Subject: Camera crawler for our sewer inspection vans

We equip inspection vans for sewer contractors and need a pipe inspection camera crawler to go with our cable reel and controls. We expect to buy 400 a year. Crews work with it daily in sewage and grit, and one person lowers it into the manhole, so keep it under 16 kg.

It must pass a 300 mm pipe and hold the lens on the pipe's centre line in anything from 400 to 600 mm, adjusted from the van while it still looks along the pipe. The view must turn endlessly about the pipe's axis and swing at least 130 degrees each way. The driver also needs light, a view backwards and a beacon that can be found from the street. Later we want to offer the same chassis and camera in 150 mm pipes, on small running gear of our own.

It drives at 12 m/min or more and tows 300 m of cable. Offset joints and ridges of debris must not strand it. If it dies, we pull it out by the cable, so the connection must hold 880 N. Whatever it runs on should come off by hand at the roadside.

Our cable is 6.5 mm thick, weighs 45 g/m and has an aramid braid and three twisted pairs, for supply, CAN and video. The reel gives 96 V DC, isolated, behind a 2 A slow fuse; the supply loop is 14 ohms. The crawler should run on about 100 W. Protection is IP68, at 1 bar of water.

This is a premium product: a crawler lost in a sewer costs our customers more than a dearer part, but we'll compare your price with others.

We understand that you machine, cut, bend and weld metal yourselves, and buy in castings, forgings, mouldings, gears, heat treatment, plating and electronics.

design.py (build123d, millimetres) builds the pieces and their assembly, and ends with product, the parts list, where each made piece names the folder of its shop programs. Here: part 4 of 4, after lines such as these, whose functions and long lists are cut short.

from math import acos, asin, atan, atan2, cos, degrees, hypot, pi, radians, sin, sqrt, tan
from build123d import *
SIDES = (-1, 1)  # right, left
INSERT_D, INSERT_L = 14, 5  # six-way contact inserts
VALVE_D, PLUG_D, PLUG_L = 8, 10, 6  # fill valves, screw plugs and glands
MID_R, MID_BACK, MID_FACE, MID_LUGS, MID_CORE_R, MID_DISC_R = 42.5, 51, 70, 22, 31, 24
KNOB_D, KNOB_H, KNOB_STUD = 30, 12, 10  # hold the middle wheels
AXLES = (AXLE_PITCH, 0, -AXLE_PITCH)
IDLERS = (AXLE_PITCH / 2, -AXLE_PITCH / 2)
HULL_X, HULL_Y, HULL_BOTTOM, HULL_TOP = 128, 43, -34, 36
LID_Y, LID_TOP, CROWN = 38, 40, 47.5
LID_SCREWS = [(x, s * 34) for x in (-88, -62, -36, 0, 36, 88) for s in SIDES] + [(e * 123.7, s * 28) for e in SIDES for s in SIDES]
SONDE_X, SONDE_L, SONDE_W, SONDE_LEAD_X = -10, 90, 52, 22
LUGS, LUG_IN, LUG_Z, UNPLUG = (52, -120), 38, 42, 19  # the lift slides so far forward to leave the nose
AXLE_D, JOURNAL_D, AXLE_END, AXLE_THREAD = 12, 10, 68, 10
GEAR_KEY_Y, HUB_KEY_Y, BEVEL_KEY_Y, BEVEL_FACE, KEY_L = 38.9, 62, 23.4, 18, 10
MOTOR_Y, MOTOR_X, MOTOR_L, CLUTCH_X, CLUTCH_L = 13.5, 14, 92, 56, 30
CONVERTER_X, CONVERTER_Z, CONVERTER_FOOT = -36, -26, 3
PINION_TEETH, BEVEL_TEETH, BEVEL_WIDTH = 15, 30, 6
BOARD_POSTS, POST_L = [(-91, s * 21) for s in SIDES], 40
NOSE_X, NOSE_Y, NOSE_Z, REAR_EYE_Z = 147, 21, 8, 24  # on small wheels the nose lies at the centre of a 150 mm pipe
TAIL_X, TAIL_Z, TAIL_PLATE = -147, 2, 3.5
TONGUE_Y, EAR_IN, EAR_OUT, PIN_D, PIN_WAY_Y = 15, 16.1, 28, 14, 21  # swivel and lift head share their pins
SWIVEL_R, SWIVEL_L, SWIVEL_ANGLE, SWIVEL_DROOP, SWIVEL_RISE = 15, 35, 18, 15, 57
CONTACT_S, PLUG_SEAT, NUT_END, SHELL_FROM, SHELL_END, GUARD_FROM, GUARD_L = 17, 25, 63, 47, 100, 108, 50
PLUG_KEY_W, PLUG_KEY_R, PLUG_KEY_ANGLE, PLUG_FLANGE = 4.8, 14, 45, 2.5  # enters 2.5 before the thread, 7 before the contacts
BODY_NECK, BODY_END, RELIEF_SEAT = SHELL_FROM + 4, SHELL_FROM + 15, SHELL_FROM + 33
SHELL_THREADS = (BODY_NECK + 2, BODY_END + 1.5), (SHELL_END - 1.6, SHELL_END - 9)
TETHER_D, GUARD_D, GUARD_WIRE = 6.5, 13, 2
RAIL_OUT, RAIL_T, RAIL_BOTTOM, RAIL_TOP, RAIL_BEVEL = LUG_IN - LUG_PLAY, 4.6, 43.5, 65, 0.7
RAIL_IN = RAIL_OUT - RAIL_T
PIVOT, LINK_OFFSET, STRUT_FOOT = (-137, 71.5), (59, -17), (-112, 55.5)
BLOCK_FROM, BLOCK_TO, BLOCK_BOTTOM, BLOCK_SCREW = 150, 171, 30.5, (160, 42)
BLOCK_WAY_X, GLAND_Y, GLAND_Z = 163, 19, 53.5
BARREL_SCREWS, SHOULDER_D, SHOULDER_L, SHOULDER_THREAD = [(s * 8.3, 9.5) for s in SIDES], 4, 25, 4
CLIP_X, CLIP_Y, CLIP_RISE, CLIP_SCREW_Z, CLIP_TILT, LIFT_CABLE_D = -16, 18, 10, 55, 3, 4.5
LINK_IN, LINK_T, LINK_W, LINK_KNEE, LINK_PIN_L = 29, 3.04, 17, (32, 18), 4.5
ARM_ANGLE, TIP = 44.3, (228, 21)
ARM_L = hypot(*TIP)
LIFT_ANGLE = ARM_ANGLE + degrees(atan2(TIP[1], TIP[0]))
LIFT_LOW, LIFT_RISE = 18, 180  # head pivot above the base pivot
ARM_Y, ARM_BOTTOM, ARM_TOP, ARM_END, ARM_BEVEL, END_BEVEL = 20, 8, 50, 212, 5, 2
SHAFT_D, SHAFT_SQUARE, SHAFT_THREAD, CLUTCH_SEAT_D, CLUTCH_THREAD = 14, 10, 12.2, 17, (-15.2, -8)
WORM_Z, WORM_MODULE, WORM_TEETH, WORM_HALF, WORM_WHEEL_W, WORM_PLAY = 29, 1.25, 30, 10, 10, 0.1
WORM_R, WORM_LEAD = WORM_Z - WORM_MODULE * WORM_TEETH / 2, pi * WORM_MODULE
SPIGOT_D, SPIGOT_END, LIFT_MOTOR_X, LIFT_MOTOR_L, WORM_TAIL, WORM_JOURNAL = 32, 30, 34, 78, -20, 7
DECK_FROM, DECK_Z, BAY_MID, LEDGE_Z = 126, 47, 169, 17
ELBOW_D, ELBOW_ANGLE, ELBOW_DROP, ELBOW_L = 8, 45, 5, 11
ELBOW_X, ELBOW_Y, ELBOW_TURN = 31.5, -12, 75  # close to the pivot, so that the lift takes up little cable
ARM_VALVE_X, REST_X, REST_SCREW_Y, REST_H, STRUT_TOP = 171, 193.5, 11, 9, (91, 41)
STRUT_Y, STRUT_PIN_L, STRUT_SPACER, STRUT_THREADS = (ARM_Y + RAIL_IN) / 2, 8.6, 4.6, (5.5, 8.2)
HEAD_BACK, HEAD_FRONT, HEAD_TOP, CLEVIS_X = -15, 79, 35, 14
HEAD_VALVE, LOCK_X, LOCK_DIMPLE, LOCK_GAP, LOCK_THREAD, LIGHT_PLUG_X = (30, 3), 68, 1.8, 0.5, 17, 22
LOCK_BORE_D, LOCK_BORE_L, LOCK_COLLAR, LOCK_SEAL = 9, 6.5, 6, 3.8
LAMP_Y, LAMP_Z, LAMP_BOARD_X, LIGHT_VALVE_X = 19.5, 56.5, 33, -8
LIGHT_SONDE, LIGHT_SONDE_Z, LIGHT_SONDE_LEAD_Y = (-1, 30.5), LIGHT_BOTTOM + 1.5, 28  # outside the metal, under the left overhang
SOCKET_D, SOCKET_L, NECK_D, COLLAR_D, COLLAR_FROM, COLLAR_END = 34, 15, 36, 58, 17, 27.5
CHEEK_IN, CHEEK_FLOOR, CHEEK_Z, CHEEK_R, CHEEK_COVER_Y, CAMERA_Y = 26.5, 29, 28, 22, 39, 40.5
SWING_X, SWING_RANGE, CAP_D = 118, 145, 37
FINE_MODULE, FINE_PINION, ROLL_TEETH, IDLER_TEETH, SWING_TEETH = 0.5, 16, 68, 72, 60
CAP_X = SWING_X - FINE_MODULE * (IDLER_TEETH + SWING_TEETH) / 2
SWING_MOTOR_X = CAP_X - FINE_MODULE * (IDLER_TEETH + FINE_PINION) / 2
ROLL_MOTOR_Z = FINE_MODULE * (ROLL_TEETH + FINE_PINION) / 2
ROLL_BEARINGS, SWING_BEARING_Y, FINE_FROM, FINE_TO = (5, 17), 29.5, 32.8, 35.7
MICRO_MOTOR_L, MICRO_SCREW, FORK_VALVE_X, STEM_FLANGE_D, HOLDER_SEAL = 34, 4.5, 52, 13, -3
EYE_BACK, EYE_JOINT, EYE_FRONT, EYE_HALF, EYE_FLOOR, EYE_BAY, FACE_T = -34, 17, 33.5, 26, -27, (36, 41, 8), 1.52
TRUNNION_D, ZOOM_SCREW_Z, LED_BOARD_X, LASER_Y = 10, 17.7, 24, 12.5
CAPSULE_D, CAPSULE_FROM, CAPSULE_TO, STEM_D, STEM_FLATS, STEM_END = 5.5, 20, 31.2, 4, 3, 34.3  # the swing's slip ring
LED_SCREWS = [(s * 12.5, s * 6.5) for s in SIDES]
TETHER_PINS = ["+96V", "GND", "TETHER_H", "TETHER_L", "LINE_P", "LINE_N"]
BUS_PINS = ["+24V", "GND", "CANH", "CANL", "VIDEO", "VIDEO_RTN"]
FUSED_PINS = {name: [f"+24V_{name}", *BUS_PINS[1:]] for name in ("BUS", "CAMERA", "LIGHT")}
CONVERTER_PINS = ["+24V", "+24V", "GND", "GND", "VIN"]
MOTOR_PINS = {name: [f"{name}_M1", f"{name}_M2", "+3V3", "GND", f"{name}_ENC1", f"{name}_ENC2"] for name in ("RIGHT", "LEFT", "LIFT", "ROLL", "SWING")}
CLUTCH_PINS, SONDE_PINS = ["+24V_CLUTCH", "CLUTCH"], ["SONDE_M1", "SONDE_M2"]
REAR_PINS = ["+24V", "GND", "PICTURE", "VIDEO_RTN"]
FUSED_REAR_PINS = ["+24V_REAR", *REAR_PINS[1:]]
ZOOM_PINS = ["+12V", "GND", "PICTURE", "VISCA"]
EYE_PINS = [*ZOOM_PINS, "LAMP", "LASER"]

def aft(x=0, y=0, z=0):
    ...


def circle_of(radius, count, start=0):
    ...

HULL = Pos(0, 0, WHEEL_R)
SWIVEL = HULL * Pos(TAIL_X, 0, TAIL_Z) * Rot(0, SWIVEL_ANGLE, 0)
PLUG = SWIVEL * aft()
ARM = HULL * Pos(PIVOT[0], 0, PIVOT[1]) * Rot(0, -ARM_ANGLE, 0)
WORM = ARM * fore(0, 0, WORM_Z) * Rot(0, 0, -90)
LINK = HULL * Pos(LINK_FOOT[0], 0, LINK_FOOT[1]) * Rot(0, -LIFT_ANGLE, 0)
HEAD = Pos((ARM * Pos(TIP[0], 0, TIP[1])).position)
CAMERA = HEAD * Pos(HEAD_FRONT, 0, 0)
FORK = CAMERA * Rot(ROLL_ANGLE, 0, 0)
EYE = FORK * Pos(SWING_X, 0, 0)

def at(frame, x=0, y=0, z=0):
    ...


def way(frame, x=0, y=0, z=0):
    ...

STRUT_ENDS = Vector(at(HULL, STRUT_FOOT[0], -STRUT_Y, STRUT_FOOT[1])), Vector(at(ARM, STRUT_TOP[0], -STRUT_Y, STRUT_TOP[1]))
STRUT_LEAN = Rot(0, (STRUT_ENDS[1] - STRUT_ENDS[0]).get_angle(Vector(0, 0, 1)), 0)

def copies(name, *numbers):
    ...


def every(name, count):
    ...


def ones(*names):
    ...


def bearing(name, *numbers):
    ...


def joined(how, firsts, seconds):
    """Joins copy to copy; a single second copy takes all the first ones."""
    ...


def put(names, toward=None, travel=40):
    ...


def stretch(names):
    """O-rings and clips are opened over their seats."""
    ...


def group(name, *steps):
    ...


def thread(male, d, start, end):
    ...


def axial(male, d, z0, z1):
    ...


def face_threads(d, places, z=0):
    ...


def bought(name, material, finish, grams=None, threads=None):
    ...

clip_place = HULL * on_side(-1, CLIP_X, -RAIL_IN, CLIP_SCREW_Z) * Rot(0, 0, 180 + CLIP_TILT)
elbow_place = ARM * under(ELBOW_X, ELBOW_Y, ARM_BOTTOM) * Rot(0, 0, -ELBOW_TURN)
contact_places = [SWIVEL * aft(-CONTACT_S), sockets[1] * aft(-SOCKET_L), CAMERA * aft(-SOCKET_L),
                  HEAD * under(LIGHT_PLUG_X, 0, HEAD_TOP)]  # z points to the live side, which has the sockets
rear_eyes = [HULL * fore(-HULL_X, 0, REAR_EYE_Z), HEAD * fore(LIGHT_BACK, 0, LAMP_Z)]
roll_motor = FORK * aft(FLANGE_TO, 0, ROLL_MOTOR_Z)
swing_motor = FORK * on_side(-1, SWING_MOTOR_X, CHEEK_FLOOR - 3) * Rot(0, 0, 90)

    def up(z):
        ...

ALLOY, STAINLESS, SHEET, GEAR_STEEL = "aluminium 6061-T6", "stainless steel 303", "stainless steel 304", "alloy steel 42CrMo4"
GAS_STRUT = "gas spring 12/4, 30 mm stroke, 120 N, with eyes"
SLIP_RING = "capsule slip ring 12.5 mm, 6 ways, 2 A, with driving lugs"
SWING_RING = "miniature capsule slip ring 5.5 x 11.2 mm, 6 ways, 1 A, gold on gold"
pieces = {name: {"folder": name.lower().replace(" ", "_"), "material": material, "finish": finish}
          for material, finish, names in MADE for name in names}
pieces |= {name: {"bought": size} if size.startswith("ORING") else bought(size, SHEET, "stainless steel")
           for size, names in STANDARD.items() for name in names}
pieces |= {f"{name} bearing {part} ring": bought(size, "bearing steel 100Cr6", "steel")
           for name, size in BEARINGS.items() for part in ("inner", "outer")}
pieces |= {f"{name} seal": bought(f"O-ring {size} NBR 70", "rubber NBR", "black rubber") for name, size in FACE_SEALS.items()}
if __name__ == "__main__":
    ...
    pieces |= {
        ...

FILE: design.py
        "Link screw": bought("low-head shoulder screw 6 x 4.5, M5", SHEET, "stainless steel", None, [axial(True, 5, 0, -9)]),
        "Barrel screw": bought("precision shoulder screw 4 x 25 +0.05, M3", SHEET, "stainless steel", None, [axial(True, 3, 0, -SHOULDER_THREAD)]),
        "Stop screw": bought("sealing cap screw M3 x 5, with O-ring under its head", SHEET, "stainless steel", None, [axial(True, 3, 0, -5)]),
        "Vent screw": bought("sealing button screw M4 x 8, with O-ring under its head", SHEET, "stainless steel", None, [axial(True, 4, 0, -8)]),
        "Cap nut": bought("low cap nut DIN 917 M5", SHEET, "stainless steel", None, [axial(False, 5, 0, 5.2)]),
        "Strut nut": bought("low cap nut DIN 917 M4", SHEET, "stainless steel", None, [axial(False, 4, 0, 4.2)]),
        "Screw plug": bought("sealing screw plug M10 x 1 x 6", SHEET, "stainless steel", None, [axial(True, PLUG_D, 0, -PLUG_L)]),
        "Sealing plug": bought("expanding sealing plug 6 mm", SHEET, "stainless steel"),
        "Standoff": bought("hexagon standoff M3 x 40, male and female", "brass C360", "brass", None,
                           [axial(True, 3, 0, -6), axial(False, 3, POST_L, POST_L - 7)]),
        "Fill valve": bought("fill valve M8 x 1 with bonded seal and cap", SHEET, "stainless steel", None, [axial(True, VALVE_D, 0, -5.5)]),
        "Gland": bought("cable gland M10 x 1, IP68", SHEET, "chrome", None, [axial(True, PLUG_D, 0, -PLUG_L)]),
        "Elbow gland": bought("angled cable gland M8 x 1, IP68", "PA6", "black plastic", None, [axial(True, ELBOW_D, 0, -4)]),
        "Cable clip": bought("stand-off cable clip 4.5 mm", "PA6", "light grey plastic"),
        "Pin insert": bought("six-pin contact insert 14 mm, 150 V 3 A, with key lug and solder cups", "PBT-GF30", "black plastic", 2),
        "Socket insert": bought("six-socket contact insert 14 mm, 150 V 3 A, with key lug and solder cups", "PBT-GF30", "black plastic", 2),
        "Strut rod": bought(GAS_STRUT, "steel", "blackened steel", 7),
        "Strut tube": bought(GAS_STRUT, "steel", "black paint", 28),
        "Slip ring stem": bought(SLIP_RING, "PBT-GF30", "black plastic", 1),
        "Slip ring capsule": bought(SLIP_RING, "PBT-GF30", "black plastic", 6),
        "Swing ring stem": bought(SWING_RING, "PBT-GF30", "black plastic"),
        "Swing ring capsule": bought(SWING_RING, "PBT-GF30", "black plastic", 1),
        "Sonde coil": bought("potted transmitter coil 1.5 mH, 33 kHz and 512 Hz, 56 mm", "ferrite", "copper", 18),
        "Light sonde coil": bought("potted transmitter coil 1.5 mH, 33 kHz, 22 mm, IP68", "ferrite", "black plastic", 6),
        "Rear camera": bought("colour camera 12 mm with three-LED lamp, 24 V 1 W", "ABS", "black plastic", 4),
        "Zoom module": bought("10x zoom block camera, 1/4 inch CCD, 12 V 2 W", "ABS", "black plastic", 85, face_threads(2, LED_SCREWS, LED_BOARD_X)),
        "Laser": bought("laser dot module 650 nm 1 mW, 12 V, 6 mm", "brass C360", "brass", 1),
        "Rear window": bought("toughened glass window 18 x 2", "glass", "clear"),
        "Lamp window": bought("toughened glass window 25 x 2", "glass", "clear"),
        "Camera window": bought("toughened glass window 40 x 45, ground to 3 +0 -0.05", "glass", "clear"),
    }
    MADE_THREADS = {
        "Swivel": [thread(False, 24, (-SWIVEL_L, 0, 0), (8.4 - SWIVEL_L, 0, 0))],
        "Plug nut": [axial(True, 24, PLUG_SEAT + PLUG_FLANGE, SWIVEL_L - 1.5)],
        "Plug body": [axial(True, 16, BODY_NECK + 2, BODY_END)],
        "Plug shell": [axial(False, 16, *SHELL_THREADS[0]), axial(False, 12, *SHELL_THREADS[1])],
        "Tail nut": [axial(True, 12, SHELL_END - 2, SHELL_END - 6)],
        "Strut pin": [axial(True, 4, 1.5, -STRUT_THREADS[0])],
        "Strut bolt": [axial(True, 4, 1.5, -STRUT_THREADS[1])],
        "Right rail": [thread(False, 4, *[(STRUT_FOOT[0], -y, STRUT_FOOT[1]) for y in (RAIL_IN, RAIL_OUT)])],
        "Arm": [thread(False, 4, *[(STRUT_TOP[0], -y, STRUT_TOP[1]) for y in (ARM_Y, ARM_Y - 6.6)]),
                thread(False, PLUG_D, *[(ARM_VALVE_X, 0, z) for z in (ARM_BOTTOM, LEDGE_Z - 3)])],
        "Pivot shaft": [axial(True, CLUTCH_SEAT_D, *CLUTCH_THREAD)],
        "Valve boss": [axial(True, PLUG_D, -2, -6)],
        "Middle knob": [axial(True, 5, MID_FACE, MID_FACE - KNOB_STUD)],
        "Axle": [axial(False, 5, AXLE_END, AXLE_END - AXLE_THREAD)],
        "Lock screw": [axial(True, 6, -LOCK_COLLAR - 2, -LOCK_THREAD)],
        "Head": [thread(False, 6, (LOCK_X, 0, HEAD_TOP - LOCK_BORE_L), (LOCK_X, 0, SOCKET_D / 2))],
        "Hull": [thread(False, 6, *[(NOSE_X + LOCK_X - HEAD_FRONT, 0, NOSE_Z + z) for z in (HEAD_TOP - LOCK_BORE_L, SOCKET_D / 2)])],
    }
    for piece_name, piece_threads in MADE_THREADS.items():
        pieces[piece_name]["threads"] = piece_threads

    # ------------------------------------------------------------ wheel drives: right side, then left
    X, Y, Z, BACK, RIGHT, BELOW = [1, 0, 0], [0, 1, 0], [0, 0, 1], [-1, 0, 0], [0, -1, 0], [0, 0, -1]
    bodies, joints, couples, drives, wheels, joins = {"crawler": ["Hull-1"]}, [], [], [], [], []
    side_steps, wheel_steps = [], []

    def hinge(name, on, place, axis, members, **more):
        bodies[name] = members
        joints.append({"name": name, "type": "hinge", "on": on, "moves": name, "at": place, "axis": axis, **more})

    def geared(follows, drive, ratio, follower, driver):
        couples.append({"follows": follows, "drive": drive, "ratio": ratio, "between": [follower, driver]})

    for n, (s, side) in enumerate(zip(SIDES, ("right", "left")), 1):
        out, axles, idlers = [0, s, 0], range(3 * n - 2, 3 * n + 1), (2 * n - 1, 2 * n)
        names = [f"{side} {place} wheel" for place in ("front", "middle", "rear")]
        side_steps += [put(bearing("Hull bearing", k), out) for k in axles] + [put(copies("Idler pin", *idlers), out)]
        for name, x, k, shaft, w in zip(names, AXLES, axles, [f"Drive axle-{n}", *copies("Axle", *idlers)], (2 * n - 1, n, 2 * n)):
            members = [shaft] + [f"{p}-{k}" for p in ("Axle gear", "Gear key", "Hub key", "Hull bearing inner ring", "Cover bearing inner ring")]
            joins += joined("press", members[2:], [shaft])
            side_steps += [group(f"axle {k}", put(shaft), put(f"Gear key-{k}", X), put(f"Axle gear-{k}", out), put(bearing("Cover bearing", k), out)),
                           put(f"@axle {k}", out)]
            wheel_steps += [put(f"Hub key-{k}", X, 10)]
            if x:
                hub_, washer, screw, cover, core, rubber, latch, disc = parts = [
                    f"{p}-{w}" for p in ("Long hub", "Hub washer", "Hub screw", "Hub cover", "Wheel core", "Tyre", "Wheel latch", "Wheel disc")]
                disc_screws = copies("Disc screw", 3 * w - 2, 3 * w - 1, 3 * w)
                members += parts + disc_screws
                joins += [[rubber, core, "overmould"], [cover, hub_, "press"]]
                joins += [[latch, hub_, "snap"]]  # a ball lock, which lets go only by its button
                wheel_steps += [put(p, out) for p in parts[:4]]
                wheel_steps += [group(f"wheel {w}", put(core), put(rubber, out), put(latch, out), put(disc, out), put(disc_screws, out))]
                wheels.append([name, rubber])
            else:
                hub_, core, rubber, knob = parts = [f"{p}-{w}" for p in ("Short hub", "Middle core", "Middle tyre", "Middle knob")]
                members += parts
                joins += [[rubber, core, "overmould"]]
                wheel_steps += [group(name, put(core), put(rubber, out)), *[put(p, out) for p in (hub_, f"@{name}", knob)]]
            hinge(name, "crawler", at(HULL, x, s * HULL_Y), Y, members)
        wheel_steps += [put(f"@wheel {w}", out, 50) for w in idlers]
        keys, seals = copies("Bevel key", *idlers), copies("Shaft seal", *range(6 * n - 5, 6 * n + 1))
        bodies[names[0]] += [f"Bevel gear-{n}", f"Bevel clip-{n}", *keys]
        for place, x, i, k, before, after in zip(("front", "rear"), IDLERS, idlers, axles, names, names[1:]):
            name, gear, bush = f"{side} {place} idler", f"Idler gear-{i}", f"Idler bush-{i}"
            hinge(name, "crawler", at(HULL, x, s * GEAR_KEY_Y), Y, [gear, bush])
            geared(name, before, -1, gear, f"Axle gear-{k}")
            geared(after, name, -1, f"Axle gear-{k + 1}", gear)
            joins += [[bush, gear, "press"]]
            side_steps += [group(name, put(gear), put(bush, [0, -s, 0])), put(f"@{name}", out)]
        # The clutch is engaged, so motor shaft and rotor turn as one
        hinge(f"{side} pinion", "crawler", at(HULL, CLUTCH_X + 5, s * MOTOR_Y), X,
              [f"{p}-{n}" for p in ("Clutch rotor", "Drive motor shaft", "Pinion bearing inner ring", "Bevel pinion", "Pinion hub bearing inner ring")])
        geared(f"{side} pinion", names[0], s * BEVEL_TEETH / PINION_TEETH, f"Bevel pinion-{n}", f"Bevel gear-{n}")
        drives.append({"joint": names[0], "by": [f"Drive motor-{n}", f"Drive motor shaft-{n}"], "rated": 3.5, "peak": 5, "speed": 210})
        joins += joined("press", keys, [f"Drive axle-{n}"])
        joins += [[f"Pinion bearing inner ring-{n}", f"Clutch rotor-{n}", "press"], [f"Pinion hub bearing inner ring-{n}", f"Bevel pinion-{n}", "press"]]
        side_steps += [
            group(f"{side} cover", put(f"Side cover-{n}"), stretch(seals)),
            put(f"Cover seal-{n}", out), put(f"@{side} cover", out), put(copies("Cover screw", *range(12 * n - 11, 12 * n + 1)), out),
            *[{"put": [key], "path": [[-2 * e, 0, 0], [0, -s * 3, 0], [0, 0, 60]]} for key, e in zip(keys, SIDES)],
            {"put": [f"Bevel gear-{n}"], "path": [[0, -s * 14, 0], [0, 0, 70]]},
            {"put": [f"Bevel clip-{n}"], "path": [[-3, 0, 0], [0, -s * 8, 0], [0, 0, 60]]},
        ]

    # ------------------------------------------------------------ lift, camera and swivel
    lift_range = [round(degrees(asin(rise / ARM_L)) - LIFT_ANGLE, 1) for rise in (LIFT_LOW, LIFT_LOW + LIFT_RISE)]
    hinge("lift", "crawler", at(ARM), RIGHT, [
        *ones("Arm", "Arm foot", "Motor plate", "Lift motor", "Arm O-ring", "Arm cover", "Arm seal", "Lift board", "Elbow gland", "Valve boss",
              "Boss O-ring", "Arm rest", "Sealing plug", "Worm bearing outer ring", "Tail bearing outer ring"),
        *every("Foot plate", 2), *every("Foot O-ring", 2), *every("Pivot bush", 2), *every("Foot screw", 8), *every("Motor plate screw", 4),
        *every("Lift motor screw", 4), *every("Tie screw", 2), *every("Arm cover screw", 4), *every("Lift board screw", 2),
        *every("Rest screw", 2), *copies("Pin bush", 3, 4), "Fill valve-2", "Strut pin-1", "Strut spacer-2"], range=lift_range)
    hinge("worm", "lift", at(WORM), way(ARM, 1), ones("Worm", "Worm set screw", "Lift motor shaft", "Worm bearing inner ring", "Tail bearing inner ring"))
    hinge("head", "lift", at(HEAD), Y, [
        *ones("Head", "Head cover", "Head seal", "Head board", "Lock screw", "Lock O-ring", "Light housing", "Light O-ring", "Light front",
              "Light seal", "Light board", "Light sonde coil", "Camera collar", "Spigot O-ring", "Rotation O-ring", "Contact holder",
              "Holder O-ring", "Bearing spacer", "Roll gear", "Roll tolerance ring", "Slip ring stem"),
        *every("Head cover screw", 4), *every("Head board screw", 2), *every("Light screw", 2), *every("Light front screw", 4),
        *every("Lamp window", 2), *every("Light board screw", 2), *every("Roll bearing outer ring", 2), *every("Holder screw", 3),
        *[c for p in ("Hollow pin", "Pin O-ring", "Screw plug", "Link screw", "Socket insert", "Pin insert", "Fill valve") for c in copies(p, 3, 4)],
        "Guide pin-1", "Sealing plug-2", "Rear window-2", "Rear camera-2"])
    hinge("right link", "crawler", at(LINK, 0, -LINK_IN - LINK_T / 2), RIGHT, ["Link-1", *copies("Link bush", 1, 3)])
    hinge("left link", "crawler", at(LINK, 0, LINK_IN + LINK_T / 2), RIGHT, ["Link-2", *copies("Link bush", 2, 4)])
    hinge("strut", "crawler", list(STRUT_ENDS[0]), Y, ["Strut rod-1"])
    bodies["strut tube"] = ["Strut tube-1"]
    joints.append({"name": "strut stroke", "type": "slide", "on": "strut", "moves": "strut tube", "at": at(Pos(STRUT_ENDS[0]) * STRUT_LEAN, 0, 0, 45),
                   "axis": way(STRUT_LEAN, 0, 0, 1), "range": [-24, 6]})
    hinge("camera rotation", "head", at(CAMERA, 15), X, [
        *ones("Camera fork", "Spindle", "Spindle circlip", "Slip ring capsule", "Back ring", "Fork O-ring", "Roll motor", "Swing motor", "Camera board"),
        *every("Roll bearing inner ring", 2), *every("Spindle screw", 4), *every("Ring screw", 4), *every("Micro motor screw", 4),
        *every("Cheek screw", 6), "Fill valve-5", *ones("Stop screw", "Stem holder", "Swing ring stem"),
        *[c for p in ("Cheek cover", "Cheek seal", "Cheek cap", "Cap O-ring", "Cap screw", "Swing bearing outer ring") for c in every(p, 2)]])
    hinge("roll pinion", "camera rotation", at(roll_motor), X, ["Roll motor shaft-1", "Fine pinion-1"])
    hinge("camera swing", "camera rotation", at(EYE), way(FORK, 0, 1), [
        *ones("Camera block", "Swing gear", "Hollow trunnion", "Zoom module", "LED board", "Lens gasket", "Camera bezel", "Bezel seal",
              "Window seal", "Camera window", "Face plate", "Swing ring capsule"),
        *[c for p in ("Swing bearing inner ring", "Swing tolerance ring", "Zoom screw", "LED board screw", "Laser") for c in every(p, 2)],
        *every("Trunnion O-ring", 4), *every("Face screw", 4)], range=[-SWING_RANGE, SWING_RANGE])
    hinge("swing idler", "camera rotation", at(FORK, CAP_X, -FINE_FROM), way(FORK, 0, 1), ["Swing idler-1"])
    hinge("swing pinion", "camera rotation", at(swing_motor), way(FORK, 0, 1), ["Swing motor shaft-1", "Fine pinion-2"])
    swivel_range = [-SWIVEL_DROOP - SWIVEL_ANGLE, SWIVEL_RISE - SWIVEL_ANGLE]
    hinge("swivel", "crawler", at(SWIVEL), Y, [
        *ones("Swivel", "Plug body", "Strain relief", "Plug nut", "Plug shell", "Cable seal", "Tail nut", "Bend guard", "Socket insert", "Pin insert"),
        *every("Pin bush", 2), *every("Plug O-ring", 2)], range=swivel_range, holds_by=ones("Pin O-ring", "Swivel"))
    geared("worm", "lift", -WORM_TEETH, "Worm-1", "Worm wheel-1")  # the wheel stands still until its clutch slips
    geared("roll pinion", "camera rotation", ROLL_TEETH / FINE_PINION, "Fine pinion-1", "Roll gear-1")
    geared("swing idler", "camera swing", -SWING_TEETH / IDLER_TEETH, "Swing idler-1", "Swing gear-1")
    geared("swing pinion", "swing idler", -IDLER_TEETH / FINE_PINION, "Fine pinion-2", "Swing idler-1")
    drives += [
        {"joint": "lift", "by": ones("Lift motor", "Lift motor shaft"), "rated": 10, "peak": 15, "speed": 3},
        {"joint": "camera rotation", "by": ones("Roll motor", "Roll motor shaft"), "rated": 0.6, "peak": 1, "speed": 45},
        {"joint": "camera swing", "by": ones("Swing motor", "Swing motor shaft"), "rated": 0.5, "peak": 0.8, "speed": 50},
    ]

    # Keys (P9), dowel pins (m6), inner rings (k5) and bushes grip by their standard's fit, and are drawn at nominal size
    # Hollow pins go in with sealing compound, screws with threadlocker
    joins += joined("press", every("Hull bearing outer ring", 6) + every("Idler pin", 4), ["Hull-1"])
    joins += joined("press", every("Pinion bearing outer ring", 2) + every("Pinion hub bearing outer ring", 2), ["Pinion carrier-1"])
    joins += joined("press", every("Guide pin", 2), ones("Head", "Hull")) + joined("press", every("Block dowel", 4), ["Front block-1"])
    joins += joined("press", ones("Right rail", "Left rail"), ["Pivot shaft-1"])
    joins += joined("press", every("Hollow pin", 4), ones("Tail fork", "Tail fork", "Head", "Head"))
    joins += joined("press", every("Pin bush", 4), ones("Swivel", "Swivel", "Arm", "Arm"))
    joins += joined("press", every("Link bush", 4), every("Link", 2) * 2)
    joins += joined("press", every("Pivot bush", 2), every("Foot plate", 2))
    joins += joined("press", every("Sealing plug", 2) + ["Bend guard-1"], ones("Arm", "Head", "Tail nut"))
    # The worm's tail slides into its inner ring with anti-fretting paste, and its shoulder bears on that ring.
    joins += joined("press", [*bearing("Worm bearing", 1), "Tail bearing outer ring-1"], ones("Worm", "Arm foot", "Arm foot"))
    joins += joined("press", every("Roll bearing outer ring", 2), ["Camera collar-1"])
    joins += joined("press", [*every("Swing bearing outer ring", 2), "Stem holder-1"], ["Camera fork-1"])
    # Roll gear and swing gear stand fast until a knock makes their tolerance rings slip
    joins += joined("press", ones("Roll gear", "Camera collar"), ["Roll tolerance ring-1"])
    joins += joined("press", every("Swing tolerance ring", 2) * 2, ones("Swing gear", "Hollow trunnion", "Camera block", "Camera block"))
    joins += joined("glue", every("Fine pinion", 2), ones("Roll motor shaft", "Swing motor shaft"))  # retaining compound; the flat drives
    joins += joined("glue", every("Socket insert", 4), ones("Plug body", "Hull", "Head", "Head"))
    joins += joined("glue", every("Pin insert", 4), ones("Swivel", "Plug barrel", "Contact holder", "Light housing"))
    joins += joined("glue", every("Rear camera", 2) + ["Rear window-2"], ones("Hull", "Light housing", "Light housing"))
    joins += joined("glue", every("Lamp window", 2), ["Light front-1"])
    joins += joined("glue", ones("Sonde coil", "Light sonde coil", "Slip ring stem"), ones("Lid", "Light housing", "Contact holder"))
    joins += [["Swing ring capsule-1", "Hollow trunnion-1", "glue"]]
    joins += [["Camera board-1", "Camera fork-1", "glue"]]  # by insulating, heat-conducting tape that peels off
    joins += joined("solder", every("Laser", 2), ["LED board-1"])

    # ------------------------------------------------------------ order of assembly
    ALONG, AGAINST, OVER, BENEATH = way(ARM, 1), way(ARM, -1), way(ARM, 0, 0, 1), way(ARM, 0, 0, -1)
    CHEEK_RIGHT, CHEEK_LEFT, CHIN = way(FORK, 0, -1), way(FORK, 0, 1), way(FORK, 0, 0, -1)

    def from_both_sides(names, frame=HULL):
        """The first half of the copies comes from the right, the second from the left."""
        half = len(names) // 2
        return [put(names[:half], way(frame, 0, -1)), put(names[half:], way(frame, 0, 1))]

    def pinned(first, second):
        return [*[group(f"pin {k}", put(f"Hollow pin-{k}"), stretch(f"Pin O-ring-{k}")) for k in (first, second)],
                *from_both_sides([f"@pin {first}", f"@pin {second}"])]

    crawler_steps = [
        put("Hull-1"), put("Guide pin-2", X), *side_steps, put("Converter-1", Z, 80), put(every("Converter screw", 4), Z, 80),
        *[group(f"pinion {n}", put(f"Bevel pinion-{n}"), put(bearing("Pinion hub bearing", n), BACK)) for n in (1, 2)],
        group("clutches", put("Pinion carrier-1"), *[put([f"Clutch case-{n}", f"Clutch rotor-{n}"], BACK) for n in (1, 2)],
              put(every("Clutch screw", 4), BACK), *[put(bearing("Pinion bearing", n), X) for n in (1, 2)], put("@pinion 1", X), put("@pinion 2", X)),
        {"put": ["@clutches"], "path": [[-10, 0, 0], [0, 0, 70]]}, put(copies("Bulkhead screw", 3, 4), Z, 70),
        group("motors", put("Bulkhead-1"), *[put([f"Drive motor-{n}", f"Drive motor shaft-{n}"], BACK) for n in (1, 2)], put(every("Drive screw", 4), X)),
        {"put": ["@motors"], "path": [[-10, 0, 0], [0, 0, 70]]}, put(every("Bulkhead screw", 2), Z, 70),
        put("Socket insert-2", X), put("Rear camera-1", BACK), put(ones("Window O-ring", "Tail O-ring"), BACK), put("Rear window-1", BACK),
        group("swivel", put("Swivel-1"), *from_both_sides(every("Pin bush", 2)), put("Pin insert-1", way(SWIVEL, -1))),
        group("tail", put("Tail fork-1"), put("@swivel", BACK), *pinned(1, 2)),
        put("@tail", BACK), put(every("Tail screw", 4), BACK),
        put(every("Standoff", 2), Z, 70), put("Main board-1", Z), put(every("Main board screw", 3), Z), *from_both_sides(every("Screw plug", 2)),
        group("sonde", put("Sonde cover-1"), put("Sonde seal-1", BELOW)),
        group("lid", put("Lid-1"), put("Sonde coil-1", Z), put("@sonde", Z), put(every("Sonde screw", 8), BELOW),
              put(ones("Fill valve", "Vent screw"), Z)),
        put("Lid seal-1", Z), put("@lid", Z), put(every("Lid screw", len(LID_SCREWS)), Z),
    ]
    lift_steps = [
        group("worm", put("Worm-1"), put(bearing("Worm bearing", 1), ALONG)),
        group("lift drive", put("Motor plate-1"), put(ones("Lift motor", "Lift motor shaft"), ALONG), put(every("Lift motor screw", 4), AGAINST),
              put("@worm", AGAINST), put("Worm set screw-1", BENEATH)),

        group("slip clutch", put("Pivot shaft-1"),
              *[put(c, RIGHT, 50) for c in ones("Worm wheel", "Thrust washer", "Disc spring", "Tab washer", "Clutch nut")],
              stretch(every("Shaft O-ring", 2))),
        *[group(f"foot plate {n}", put(f"Foot plate-{n}"), put(f"Pivot bush-{n}", [0, s, 0]), stretch(f"Foot O-ring-{n}"))
          for n, s in enumerate(SIDES, 1)],
        group("foot", put("Arm foot-1"), put(bearing("Tail bearing", 1), ALONG, 60), put("@slip clutch", Y, 60),
              {**put("@lift drive", ALONG, 60), "lead": WORM_LEAD, "at": at(WORM)}, put(every("Motor plate screw", 4), ALONG),
              *from_both_sides(["@foot plate 1", "@foot plate 2"]), *from_both_sides(every("Foot screw", 8))),
        group("head", put("Head-1"), put("Sealing plug-2", BACK), put(["Guide pin-1", "Socket insert-3"], X), put("Socket insert-4", Z),
              put("Fill valve-3", RIGHT), put("Head board-1", Y, 50), put(every("Head board screw", 2), Y, 60)),
        group("lift", put("Arm-1"), put("Sealing plug-1", ALONG), *from_both_sides(copies("Pin bush", 3, 4)),
              put("Boss O-ring-1", BENEATH), put(ones("Elbow gland", "Valve boss"), BENEATH),
              put("Fill valve-2", BENEATH), put("Arm rest-1", BENEATH), put(every("Rest screw", 2), BENEATH),
              put("Arm O-ring-1", AGAINST), put("@foot", AGAINST, 100), put(every("Tie screw", 2), AGAINST, 60),
              put("Lift board-1", OVER), put(every("Lift board screw", 2), OVER), put("@head", ALONG, 50), *pinned(3, 4),
              *from_both_sides(copies("Screw plug", 3, 4)),
              put("Head seal-1", Y), put("Head cover-1", Y), put(every("Head cover screw", 4), Y)),
        *[group(f"link {n}", put(f"Link-{n}"), put(f"Link bush-{n}", [0, s, 0]), put(f"Link bush-{n + 2}", [0, -s, 0])) for n, s in enumerate(SIDES, 1)],
        group("right rail", put("Right rail-1"), put("@link 1", Y), put("Link screw-1", Y), put("Cap nut-1", RIGHT),
              put("Strut spacer-1", Y), put(ones("Strut rod", "Strut tube"), Y), put("Strut bolt-1", Y), put("Strut nut-1", RIGHT)),
        group("left rail", put("Left rail-1"), put("@link 2", RIGHT), put("Link screw-2", RIGHT), put("Cap nut-2", Y),
              put("Cable clip-1", RIGHT), put("Clip screw-1", RIGHT)),
        group("barrel", put("Plug barrel-1"), put("Pin insert-2", BACK), stretch("Barrel O-ring-1"), put("Barrel face O-ring-1", X)),
        group("front block", put("Front block-1"), *from_both_sides(every("Block dowel", 4)), put("@barrel", BACK), put(every("Barrel screw", 2), X),
              put("Gland-1", BACK), put("Screw plug-7", Y)),
        group("lift frame", put("@lift"), put("Strut spacer-2", RIGHT), put("@right rail", RIGHT), put(["Strut pin-1", "Link screw-3"], RIGHT),
              put("Rail washer-1", RIGHT), put("Rail screw-1", RIGHT), put("Cross plate-1", Z), put(every("Cross screw", 2), RIGHT),
              put("@front block", Y), put("@left rail", Y), put(["Link screw-4", *copies("Cross screw", 3, 4)], Y), put("Rail washer-2", Y), put("Rail screw-2", Y),
              *from_both_sides(copies("Rail washer", 3, 4)), *from_both_sides(copies("Rail screw", 3, 4)),
              put(copies("Screw plug", 5, 6), Z), put("Arm seal-1", OVER), put("Arm cover-1", OVER), put(every("Arm cover screw", 4), OVER)),
        {"put": ["@lift frame"], "path": [[UNPLUG, 0, 0], [0, 0, 70]]}, *from_both_sides(every("Lug screw", 4)),
        put("Lock O-ring-2", Z), put("Lock screw-2", Z),
    ]
    camera_steps = [
        group("lamp ring", put("LED board-1"), put(every("Laser", 2), X)),
        group("block", put("Camera block-1"), put("Zoom module-1", X, 60), put(every("Zoom screw", 2), X, 60)),
        group("swing gear", put("Swing gear-1"), stretch(["Swing tolerance ring-1", *copies("Trunnion O-ring", 1, 2)])),
        group("trunnion", put("Hollow trunnion-1"), put(ones("Swing ring capsule", "Swing ring stem"), CHEEK_LEFT),
              stretch(["Swing tolerance ring-2", *copies("Trunnion O-ring", 3, 4)])),
        *[group(f"cheek {n}", put(f"Cheek cover-{n}"), stretch(f"Cheek seal-{n}")) for n in (1, 2)],
        group("spindle", put("Spindle-1"), put(ones("Roll motor", "Roll motor shaft"), X), put(every("Micro motor screw", 2), BACK),
              put("Fine pinion-1", BACK)),
        group("contacts", put("Contact holder-1"), put(ones("Slip ring capsule", "Slip ring stem"), X), put("Pin insert-3", BACK),
              stretch("Holder O-ring-1")),
        group("roll gear", put("Roll gear-1"), stretch("Roll tolerance ring-1")),
        group("collar", put("Camera collar-1"), put("@roll gear", X), put(bearing("Roll bearing", 2), BACK),
              put("Bearing spacer-1", BACK), put(bearing("Roll bearing", 1), BACK), stretch(ones("Spigot O-ring", "Rotation O-ring"))),
        group("camera", put("Camera fork-1"), put("Fill valve-5", CHIN), put(ones("Swing motor", "Swing motor shaft"), CHEEK_LEFT, 80),
              put(copies("Micro motor screw", 3, 4), CHEEK_RIGHT), put("Fine pinion-2", CHEEK_RIGHT),
              put("@spindle", BACK, 50), put(every("Spindle screw", 4), BACK), put("Fork O-ring-1", BACK), put("Back ring-1", BACK),
              put(every("Ring screw", 4), BACK), put("@collar", BACK), stretch("Spindle circlip-1"), put("@contacts", BACK),
              put("Holder screw-1", Y), put("Holder screw-2", RIGHT), put("Holder screw-3", BELOW),
              put(bearing("Swing bearing", 1), CHEEK_RIGHT), put(bearing("Swing bearing", 2), CHEEK_LEFT),
              put("@block", X, 70), *from_both_sides(["@swing gear", "@trunnion"], FORK),
              put("Swing idler-1", CHEEK_RIGHT), put("Stem holder-1", CHEEK_LEFT), put(ones("Camera board", "Stop screw"), CHEEK_LEFT),
              put("@lamp ring", X), put(every("LED board screw", 2), X),
              *[put(c, X) for c in (*ones("Lens gasket", "Bezel seal", "Camera bezel", "Window seal", "Camera window", "Face plate"), every("Face screw", 4))],
              *[step for names in (every("Cap O-ring", 2), ["@cheek 1", "@cheek 2"], every("Cheek screw", 6), every("Cheek cap", 2), every("Cap screw", 2))
                for step in from_both_sides(names, FORK)]),
        put("@camera", X), put("Lock O-ring-1", Z), put("Lock screw-1", Z),
    ]
    light_steps = [
        group("light front", put("Light front-1"), put(every("Lamp window", 2), X)),
        group("light", put("Light housing-1"), put("Rear camera-2", BACK), put("Rear window-2", BACK), put("Pin insert-4", BELOW),
              put("Light sonde coil-1", BELOW), put("Fill valve-4", Y), put("Light board-1", X), put(every("Light board screw", 2), X),
              put("Light seal-1", X), put("@light front", X), put(every("Light front screw", 4), X)),
        put("Light O-ring-1", Z), put("@light", Z), put(every("Light screw", 2), Z, 60),
    ]
    tether_steps = [
        group("plug", put("Plug body-1"), stretch("Plug O-ring-1"), put("Socket insert-1", way(SWIVEL, 1)),
              put("Plug nut-1", way(SWIVEL, -1)), stretch("Plug O-ring-2"),
              *[put(c, way(SWIVEL, -1)) for c in ones("Strain relief", "Plug shell", "Cable seal", "Tail nut", "Bend guard")]),
        put("@plug", way(SWIVEL, -1)),
    ]

    # ------------------------------------------------------------ wiring
    # 96 V, 2 A slow fuse: fixed and isolated, from the reel. Behind the 14 ohms of 300 m of tether 71 V are left at 1.75 A,
    # which the supply is sized for.
    # The stop button on the reel cuts it, and the clutches fall open.
    # The return core lifts the crawler's ground 12 V over the reel's. So the tether's CAN pair ends in an isolated, fused, clamped and
    # terminated port on the main board. The inner CAN bus has its terminators
    # on the main and camera boards, with or without the lift.
    # 24 V, 6.3 A: the converter on the hull's floor, "Converter". The loads take 3.7 A; without the cap on both wheel drives it would be 4.8 A.
    # Resettable fuses on the main board: 0.2 A to the rear camera, 0.5 A to the clutches.
    # Bus, 24 V behind an electronic fuse of 1.7 A and 10 ms on the main board: with CAN and video to lift and head.
    # Camera and light each have one of 0.55 A and 2 ms on the head board, which acts first; the camera has a 0.75 A fuse of its own.
    # 12 V, 1 A: converter on the camera board; its loads take 0.76 A at most. 3.3 V: made on each board that has a controller.
    # Drive motors (1.1 A, limited to 1.6 A each and 2.2 A together) and their encoders: two DRV8871 on the main board, "Right motor" and "Left motor".
    # Clutches (0.13 A each): a low-side switch on the main board, "Right clutch" and "Left clutch".
    # Sondes (alternating, limited to 0.3 A): a DRV8871 each on the main and light boards, "Sonde" and "Light sonde".
    # Lift motor (0.25 A, limited to 0.38 A) and encoder: DRV8871 on the lift board, "Lift motor". Its worm needs no brake.
    # Rotation and swing motors (0.1 A each, limited to 0.17 A) and encoders: DRV8848 on the camera board, "Roll motor" and "Swing motor".
    # Zoom module, 40 LEDs and lasers: camera board, "Swing ring", the swing's slip ring, "Camera block" and "Zoom". Six power LEDs: light board.
    # Thermistors on the light and LED boards dim their LEDs, which so stay below 110 degrees.
    # Rear cameras: video switches on the main and light boards.
    # Pressure, temperature and tilt sensors sit on the boards. Lift and rotation read their angle against the hull's from their own
    # tilt sensors, also after a clutch has slipped; the swing finds its zero on its stop, where its motor stalls before its clutch slips.
    # The inserts' wires are soldered on before they are glued in, and count as their own leads
    COLOURS = ["red", "black", "yellow", "green", "white", "blue"]
    harnesses = []

    def lead(copy, frame, place, out, count=6, radius=1, by="lead"):
        """Wires that leave a unit on a small circle."""
        face = frame * Plane(place, z_dir=out).location
        return {"on": copy, "by": by, "at": at(face), "out": way(frame, *out),
                "pins": {str(n): at(face, x, y) for n, (x, y) in enumerate(circle_of(radius, count), 1)}}

    def plug(board, number, **words):
        return {"board": f"{board} board-1", "ref": f"J{number}", **words}

    def points(frame, *places):
        return [at(frame, *place) for place in places]

    def wires(nets, start, end, gauge, amps, colours=COLOURS, loaded=2):
        return [[net, f"{start}.{n}", f"{end}.{n}", f"AWG{gauge} PTFE {colour}", amps if n <= loaded else 0.02]
                for n, (net, colour) in enumerate(zip(nets, colours), 1)]

    def loom(name, after, start, length, through, end, nets, gauge, amps, **kind):
        harnesses.append({"name": name, "after": after, "ends": {"a": start, "b": end},
                          "runs": [["a", length, *through, "b"]], "wires": wires(nets, "a", "b", gauge, amps, **kind)})

    def behind_fuse(name):
        return [f"+24V>{FUSED_PINS[name][0]}", *BUS_PINS[1:]]

    def cores(nets, amps, power_size=""):
        return [[net, str(n), str(n), *((colour + power_size, amps) if n < 3 else (colour, 0.02))]
                for n, (net, colour) in enumerate(zip(nets, COLOURS), 1)]

    def grip(copy, frame, *place, along=(0, 0, 1)):
        return {"by": copy, "at": at(frame, *place), "along": way(frame, *along)}

    # Only the first 0.7 m of the tether is laid
    tether_way = [[-323, -3, 125], [-355, -9, 130], [-386, -14, 128], [-414, -20, 118], [-433, -31, 100], [-439, -53, 85], [-435, -77, 65],
                  [-417, -111, 45], [-388, -155, 30], [-346, -206, 20], [-294, -252, 12], [-220, -301, 8]]
    harnesses.append({
        "name": "Tether", "after": "Bend guard-1",
        "ends": {"plug": {"on": "Socket insert-1", "by": "solder", "at": at(PLUG, 0, 0, CONTACT_S + INSERT_L), "out": way(PLUG, 0, 0, 1), "pitch": 1},
                 "reel": {"by": "open", "at": [-132, -340, 4], "out": [-0.92, 0.39, 0]}},
        "holds": {"relief": grip("Strain relief-1", PLUG, 0, 0, RELIEF_SEAT - 3), "seal": grip("Cable seal-1", PLUG, 0, 0, SHELL_END - 9)},
        "runs": [["plug", 54, "relief", 14, "seal", 686, at(PLUG, 0, 0, GUARD_FROM + GUARD_L), *tether_way, "reel"]],
        "cables": [{"kind": "3x2x0.25 orange PUR twisted-pair cable with aramid braid and one heavier pair", "finish": "orange plastic", "d": TETHER_D,
                    "from": "plug", "to": "reel", "cores": cores(TETHER_PINS, 1.75, " 0.75 mm2")}]})
    loom("Tail", "Main board screw-1", lead("Pin insert-1", SWIVEL, (INSERT_L - CONTACT_S, 0, 0), X), 126,
         points(HULL * Pos(TAIL_X, 0, TAIL_Z), (-1, 3, 0), (-1, 15, 0), (7, PIN_WAY_Y, 0), (33, PIN_WAY_Y, 0))
         + points(HULL, (-104, 21, 10), (-100, 18, 24), (-87, 15, 29)), plug("Main", 1, fitted_in_place=True), TETHER_PINS, 26, 1.75)
    loom("Converter", "Main board screw-1", lead("Converter-1", HULL, (CONVERTER_X - 29, 0, CONVERTER_Z + 6), BACK, 5, 1.2), 112,
         points(HULL, (-82, 0, -18), (-98, -6, -12), (-103, -17, 8), (-101, -21, 25), (-88, -21, 32)), plug("Main", 9), CONVERTER_PINS, 22, 2.4,
         colours=["red", "red", "black", "black", "orange"], loaded=5)
    for n, (s, side) in enumerate(zip(SIDES, ("Right", "Left")), 1):
        loom(f"{side} motor", "Main board screw-1", lead(f"Drive motor-{n}", HULL, (MOTOR_X - MOTOR_L, s * 9, 4), BACK), 50,
             points(HULL, (-87, s * 9, 12), (-86, s * 9, 27), (-80, s * 8.5, 32.5)), plug("Main", n + 1), MOTOR_PINS[side.upper()], 26, 1.1)
        loom(f"{side} clutch", "Main board screw-1", lead(f"Clutch case-{n}", HULL, (CLUTCH_X - 9, s * MOTOR_Y, 13), Z, 2, 0.5), 45,
             points(HULL, (43, s * 15, 26), (27, s * 19, 31)), plug("Main", n + 5, keyed="both are wired alike"), CLUTCH_PINS, 28, 0.13)
    loom("Rear camera", "Main board screw-1", lead("Rear camera-1", rear_eyes[0], (0, 0, 16.2), Z, 4, 0.7), 56,
         points(HULL, (-100, 0, 26), (-80, 0, 31), (-68, 0, 32)), plug("Main", 4), FUSED_REAR_PINS, 28, 0.05)
    loom("Nose", "Main board screw-1", lead("Socket insert-2", contact_places[1], (0, 0, INSERT_L), Z), 132,
         points(HULL, (110, 0, 10), (88, 0, 21), (60, -3, 27), (30, -8, 31), (16, -10, 32.5)), plug("Main", 5, fitted_in_place=True),
         behind_fuse("BUS"), 26, 1)
    loom("Sonde", "Main board screw-1", lead("Sonde coil-1", HULL, (SONDE_X + 21, 0, LID_TOP + 2.5), X, 2, 0.5), 115,
         points(HULL, (SONDE_LEAD_X, 0, 39), (17, 4, 31), (5, 8, 30), (-20, 2, 28), (-28, -5, 30), (-18, -8, 32), (-10, 0, 32)),
         plug("Main", 8), SONDE_PINS, 28, 0.3)

    gland = HULL * aft(BLOCK_FROM, GLAND_Y, GLAND_Z)
    elbow = elbow_place * up(ELBOW_DROP) * Rot(0, 90 - ELBOW_ANGLE, 0)
    harnesses.append({
        "name": "Lift cable", "after": "Rail screw-4",
        "ends": {"a": lead("Pin insert-2", contact_places[1], (0, 0, -INSERT_L), BELOW),
                 "front": {"on": "Gland-1", "by": "strip", "at": at(gland), "along": way(gland, 0, 0, 1)},
                 "rear": {"on": "Elbow gland-1", "by": "strip", "at": at(elbow, 0, 0, 2), "along": way(elbow, 0, 0, 1)},
                 "b": plug("Lift", 1, fitted_in_place=True, keyed="both are wired alike")},
        "holds": {"gland": grip("Gland-1", gland, 0, 0, 14), "clip": grip("Cable clip-1", clip_place, 0, -CLIP_RISE, RAIL_IN - CLIP_Y, along=X),
                  "elbow": grip("Elbow gland-1", elbow, 0, 0, ELBOW_L - 2, along=BELOW)},
        "runs": [["a", 104, *points(HULL * Pos(BLOCK_WAY_X, 0, 0), (-6, 0, NOSE_Z), (0, 0, NOSE_Z + 6), (0, 0, GLAND_Z - 6), (0, 6, GLAND_Z),
                                  (0, GLAND_Y - 6, GLAND_Z), (-6, GLAND_Y, GLAND_Z)), "front"],
                 ["front", 14, "gland", 153.5, "clip", 109, "elbow", 7, "rear"],  # the clip is closed on a mark on the jacket
                 ["rear", 145, *points(ARM, (ELBOW_X, ELBOW_Y, 11), (ELBOW_X + 2, -10, 18.5), (ELBOW_X + 8, -9, 19.3), (110, -8, 18.5), (126, -4, 26),
                                       (140, 0, 34)), "b"]],
        "wires": wires(BUS_PINS, "a", "front", 26, 1) + wires(BUS_PINS, "rear", "b", 26, 1),
        "cables": [{"kind": "3x2x0.14 blue PUR twisted-pair high-flex robot cable", "finish": "blue plastic", "d": LIFT_CABLE_D, "from": "front", "to": "rear",
                    "cores": cores(BUS_PINS, 1)}]})
    loom("Lift motor", "Lift board screw-1", lead("Lift motor-1", ARM, (LIFT_MOTOR_X + LIFT_MOTOR_L, 0, WORM_Z + 6), X), 60,
         points(ARM, (130, 0, 38), (149, 0, 39)), plug("Lift", 2), MOTOR_PINS["LIFT"], 28, 0.25)
    loom("Neck", "@pin 4", plug("Lift", 3, fitted_in_place=True, keyed="both are wired alike"), 125,
         points(ARM, (188, 0, 31), (197, 0, 24), (206, 0, TIP[1]), (TIP[0] - 7, 0, TIP[1]))
         + points(HEAD, (0, 5, 0), (-1, 15, 0), (7, PIN_WAY_Y, 0), (18, PIN_WAY_Y, 0), (25, 12, 3)),
         plug("Head", 1), BUS_PINS, 26, 0.8)
    loom("Camera socket", "Head board screw-1", lead("Socket insert-3", contact_places[2], (0, 0, INSERT_L), Z), 40,
         points(HEAD, (47, 0, 0), (38, 1, 4)), plug("Head", 2, keyed="both are wired alike"), behind_fuse("CAMERA"), 28, 0.43)
    loom("Light socket", "Head board screw-1", lead("Socket insert-4", contact_places[3], (0, 0, INSERT_L), Z), 50,
         points(HEAD, (23, 0, 22), (31, 4, 16), (39, 4, 12)), plug("Head", 3, keyed="both are wired alike"), behind_fuse("LIGHT"), 28, 0.35)

    loom("Light plug", "Light sonde coil-1", lead("Pin insert-4", contact_places[3], (0, 0, -INSERT_L), BELOW), 80,
         points(HEAD, (19, -2, 47), (4, -8, 48), (-4, -9, 54), (4, -8, 60)), plug("Light", 1), BUS_PINS, 28, 0.35)
    loom("Light camera", "Light sonde coil-1", lead("Rear camera-2", rear_eyes[1], (0, 0, 16.2), Z, 4, 0.7), 82,
         points(HEAD, (-2, 3, 52), (13, 6, 47), (13, 12, 49), (0, 12, 51), (1, 7, 56), (17, 7, 56)), plug("Light", 2), REAR_PINS, 28, 0.05)
    loom("Light sonde", "Light sonde coil-1", lead("Light sonde coil-1", HEAD, (LIGHT_VALVE_X, LIGHT_SONDE_LEAD_Y, LIGHT_SONDE_Z), Z, 2, 0.5), 95,
         points(HEAD, (-8, 28, 50), (-8, 24, 54.5), (-8, 15, 54.5), (-13, 9, 59), (-8, 9, 65), (8, 10, 63)),
         plug("Light", 3, fitted_in_place=True), SONDE_PINS, 28, 0.1)

    plug_y = CHEEK_FLOOR + 2.5
    loom("Camera plug", "Slip ring stem-1", lead("Pin insert-3", contact_places[2], (0, 0, -INSERT_L), BELOW, by="solder"), 55,
         points(CAMERA, *[(0.6 * k - 8, y, z) for k, (y, z) in enumerate(circle_of(4.5, 4) * 2)]),  # two turns of slack, to solder it outside
         lead("Slip ring stem-1", CAMERA, (-2, 0, 0), BACK), BUS_PINS, 28, 0.43)
    loom("Slip ring", "Camera board-1", lead("Slip ring capsule-1", FORK, (22, 0, 0), X), 70,
         points(FORK, (37, 0, 0), (49, 11, -5), (59, 23, -7), (64, plug_y, -8)), plug("Camera", 1), BUS_PINS, 28, 0.43)
    loom("Roll motor", "Camera board-1", lead("Roll motor-1", FORK, (SWING_MOTOR_X + 3, 0, ROLL_MOTOR_Z - 5.5), BELOW), 50,
         points(FORK, (64, 7, 9.5), (59, 22, 7), (64, plug_y, 8)), plug("Camera", 2), MOTOR_PINS["ROLL"], 30, 0.1)
    loom("Swing motor", "Camera board-1", lead("Swing motor-1", swing_motor, (0, 0, -MICRO_MOTOR_L), BELOW), 34,
         points(FORK, (60, 22, 0), (64, plug_y, 0)), plug("Camera", 3), MOTOR_PINS["SWING"], 30, 0.1)
    loom("Swing ring", "Camera board-1", lead("Swing ring stem-1", FORK, (SWING_X, STEM_END, 0), Y, radius=0.7), 23,
         points(FORK, (SWING_X - 4, 37.4, 0), (SWING_X - 11, 34.2, 0)), plug("Camera", 4, fitted_in_place=True), EYE_PINS, 30, 0.4)
    loom("Camera block", "Camera board-1", lead("Swing ring capsule-1", EYE, (0, CAPSULE_FROM, 0), RIGHT), 66,
         points(EYE, (-7, 15.3, 3), (-13, 14.5, 13), (-7, 7, 17.5), (10, 2, 17)), plug("LED", 1, fitted_in_place=True), EYE_PINS, 30, 0.4)
    loom("Zoom", "Camera board-1", lead("Zoom module-1", EYE, (9, -8, -11), X, 4, 0.7), 60,
         points(EYE, (14, -10, -14.5), (5, -9, -17.5), (-4, -3, -17.5), (0, 4, -17.5), (10, 1, -17)), plug("LED", 2), ZOOM_PINS, 30, 0.2)

    product = {
        "name": "Six-wheel sewer inspection crawler with lift, pan and rotate camera and top light",
        "yearly": 400,
        "pieces": pieces,
        "bodies": bodies,
        "joins": joins,
        "joints": joints,
        "stops": [{"joint": "swivel", "at": swivel_range[0], "between": ones("Swivel", "Tail fork")},
                  {"joint": "swivel", "at": swivel_range[1], "between": ones("Plug shell", "Arm foot")}],
        "loops": [{"between": ["right link", "head"], "at": at(LINK, ARM_L, -LINK_IN - LINK_T / 2), "axis": Y},
                  {"between": ["left link", "head"], "at": at(LINK, ARM_L, LINK_IN + LINK_T / 2), "axis": Y},
                  {"between": ["strut tube", "lift"], "at": list(STRUT_ENDS[1]), "axis": Y}],
        "couples": couples,
        "drives": drives,
        "harnesses": harnesses,
        "rolls": {"along": X, "wheels": wheels},
        "tools": [{"on": "Camera window-1", "at": at(EYE, EYE_FRONT), "payload_kg": 0}],  # it carries only its own camera and light
        "order": crawler_steps + lift_steps + camera_steps + light_steps + wheel_steps + tether_steps,
        "show": [
            {"move": {"lift": lift_range[0]}, "seconds": 1},
            {"light": True, "move": {"roll": 200}, "seconds": 1.5},
            {"move": {"lift": lift_range[1]}, "seconds": 1.5},
            {"move": {"camera swing": -90}, "seconds": 0.7},
            {"move": {"camera rotation": 360}, "seconds": 2},
            {"move": {"camera swing": 60}, "seconds": 0.8},
            {"move": {"camera swing": 0, "lift": 0, "roll": 0}, "seconds": 1.5},
        ],
        "spec": {"grams": 12500, "volts": 96, "watts": 100, "ip": 68, "loads": [
            {"on": "Strain relief-1", "newtons": 880, "way": way(SWIVEL, -1), "at": at(PLUG, 0, 0, RELIEF_SEAT)},  # a fifth of what breaks the tether
            {"in": "Hull-1", "bar": 1}]},  # 10 m of water; the modules are filled to 0.5 bar
    }
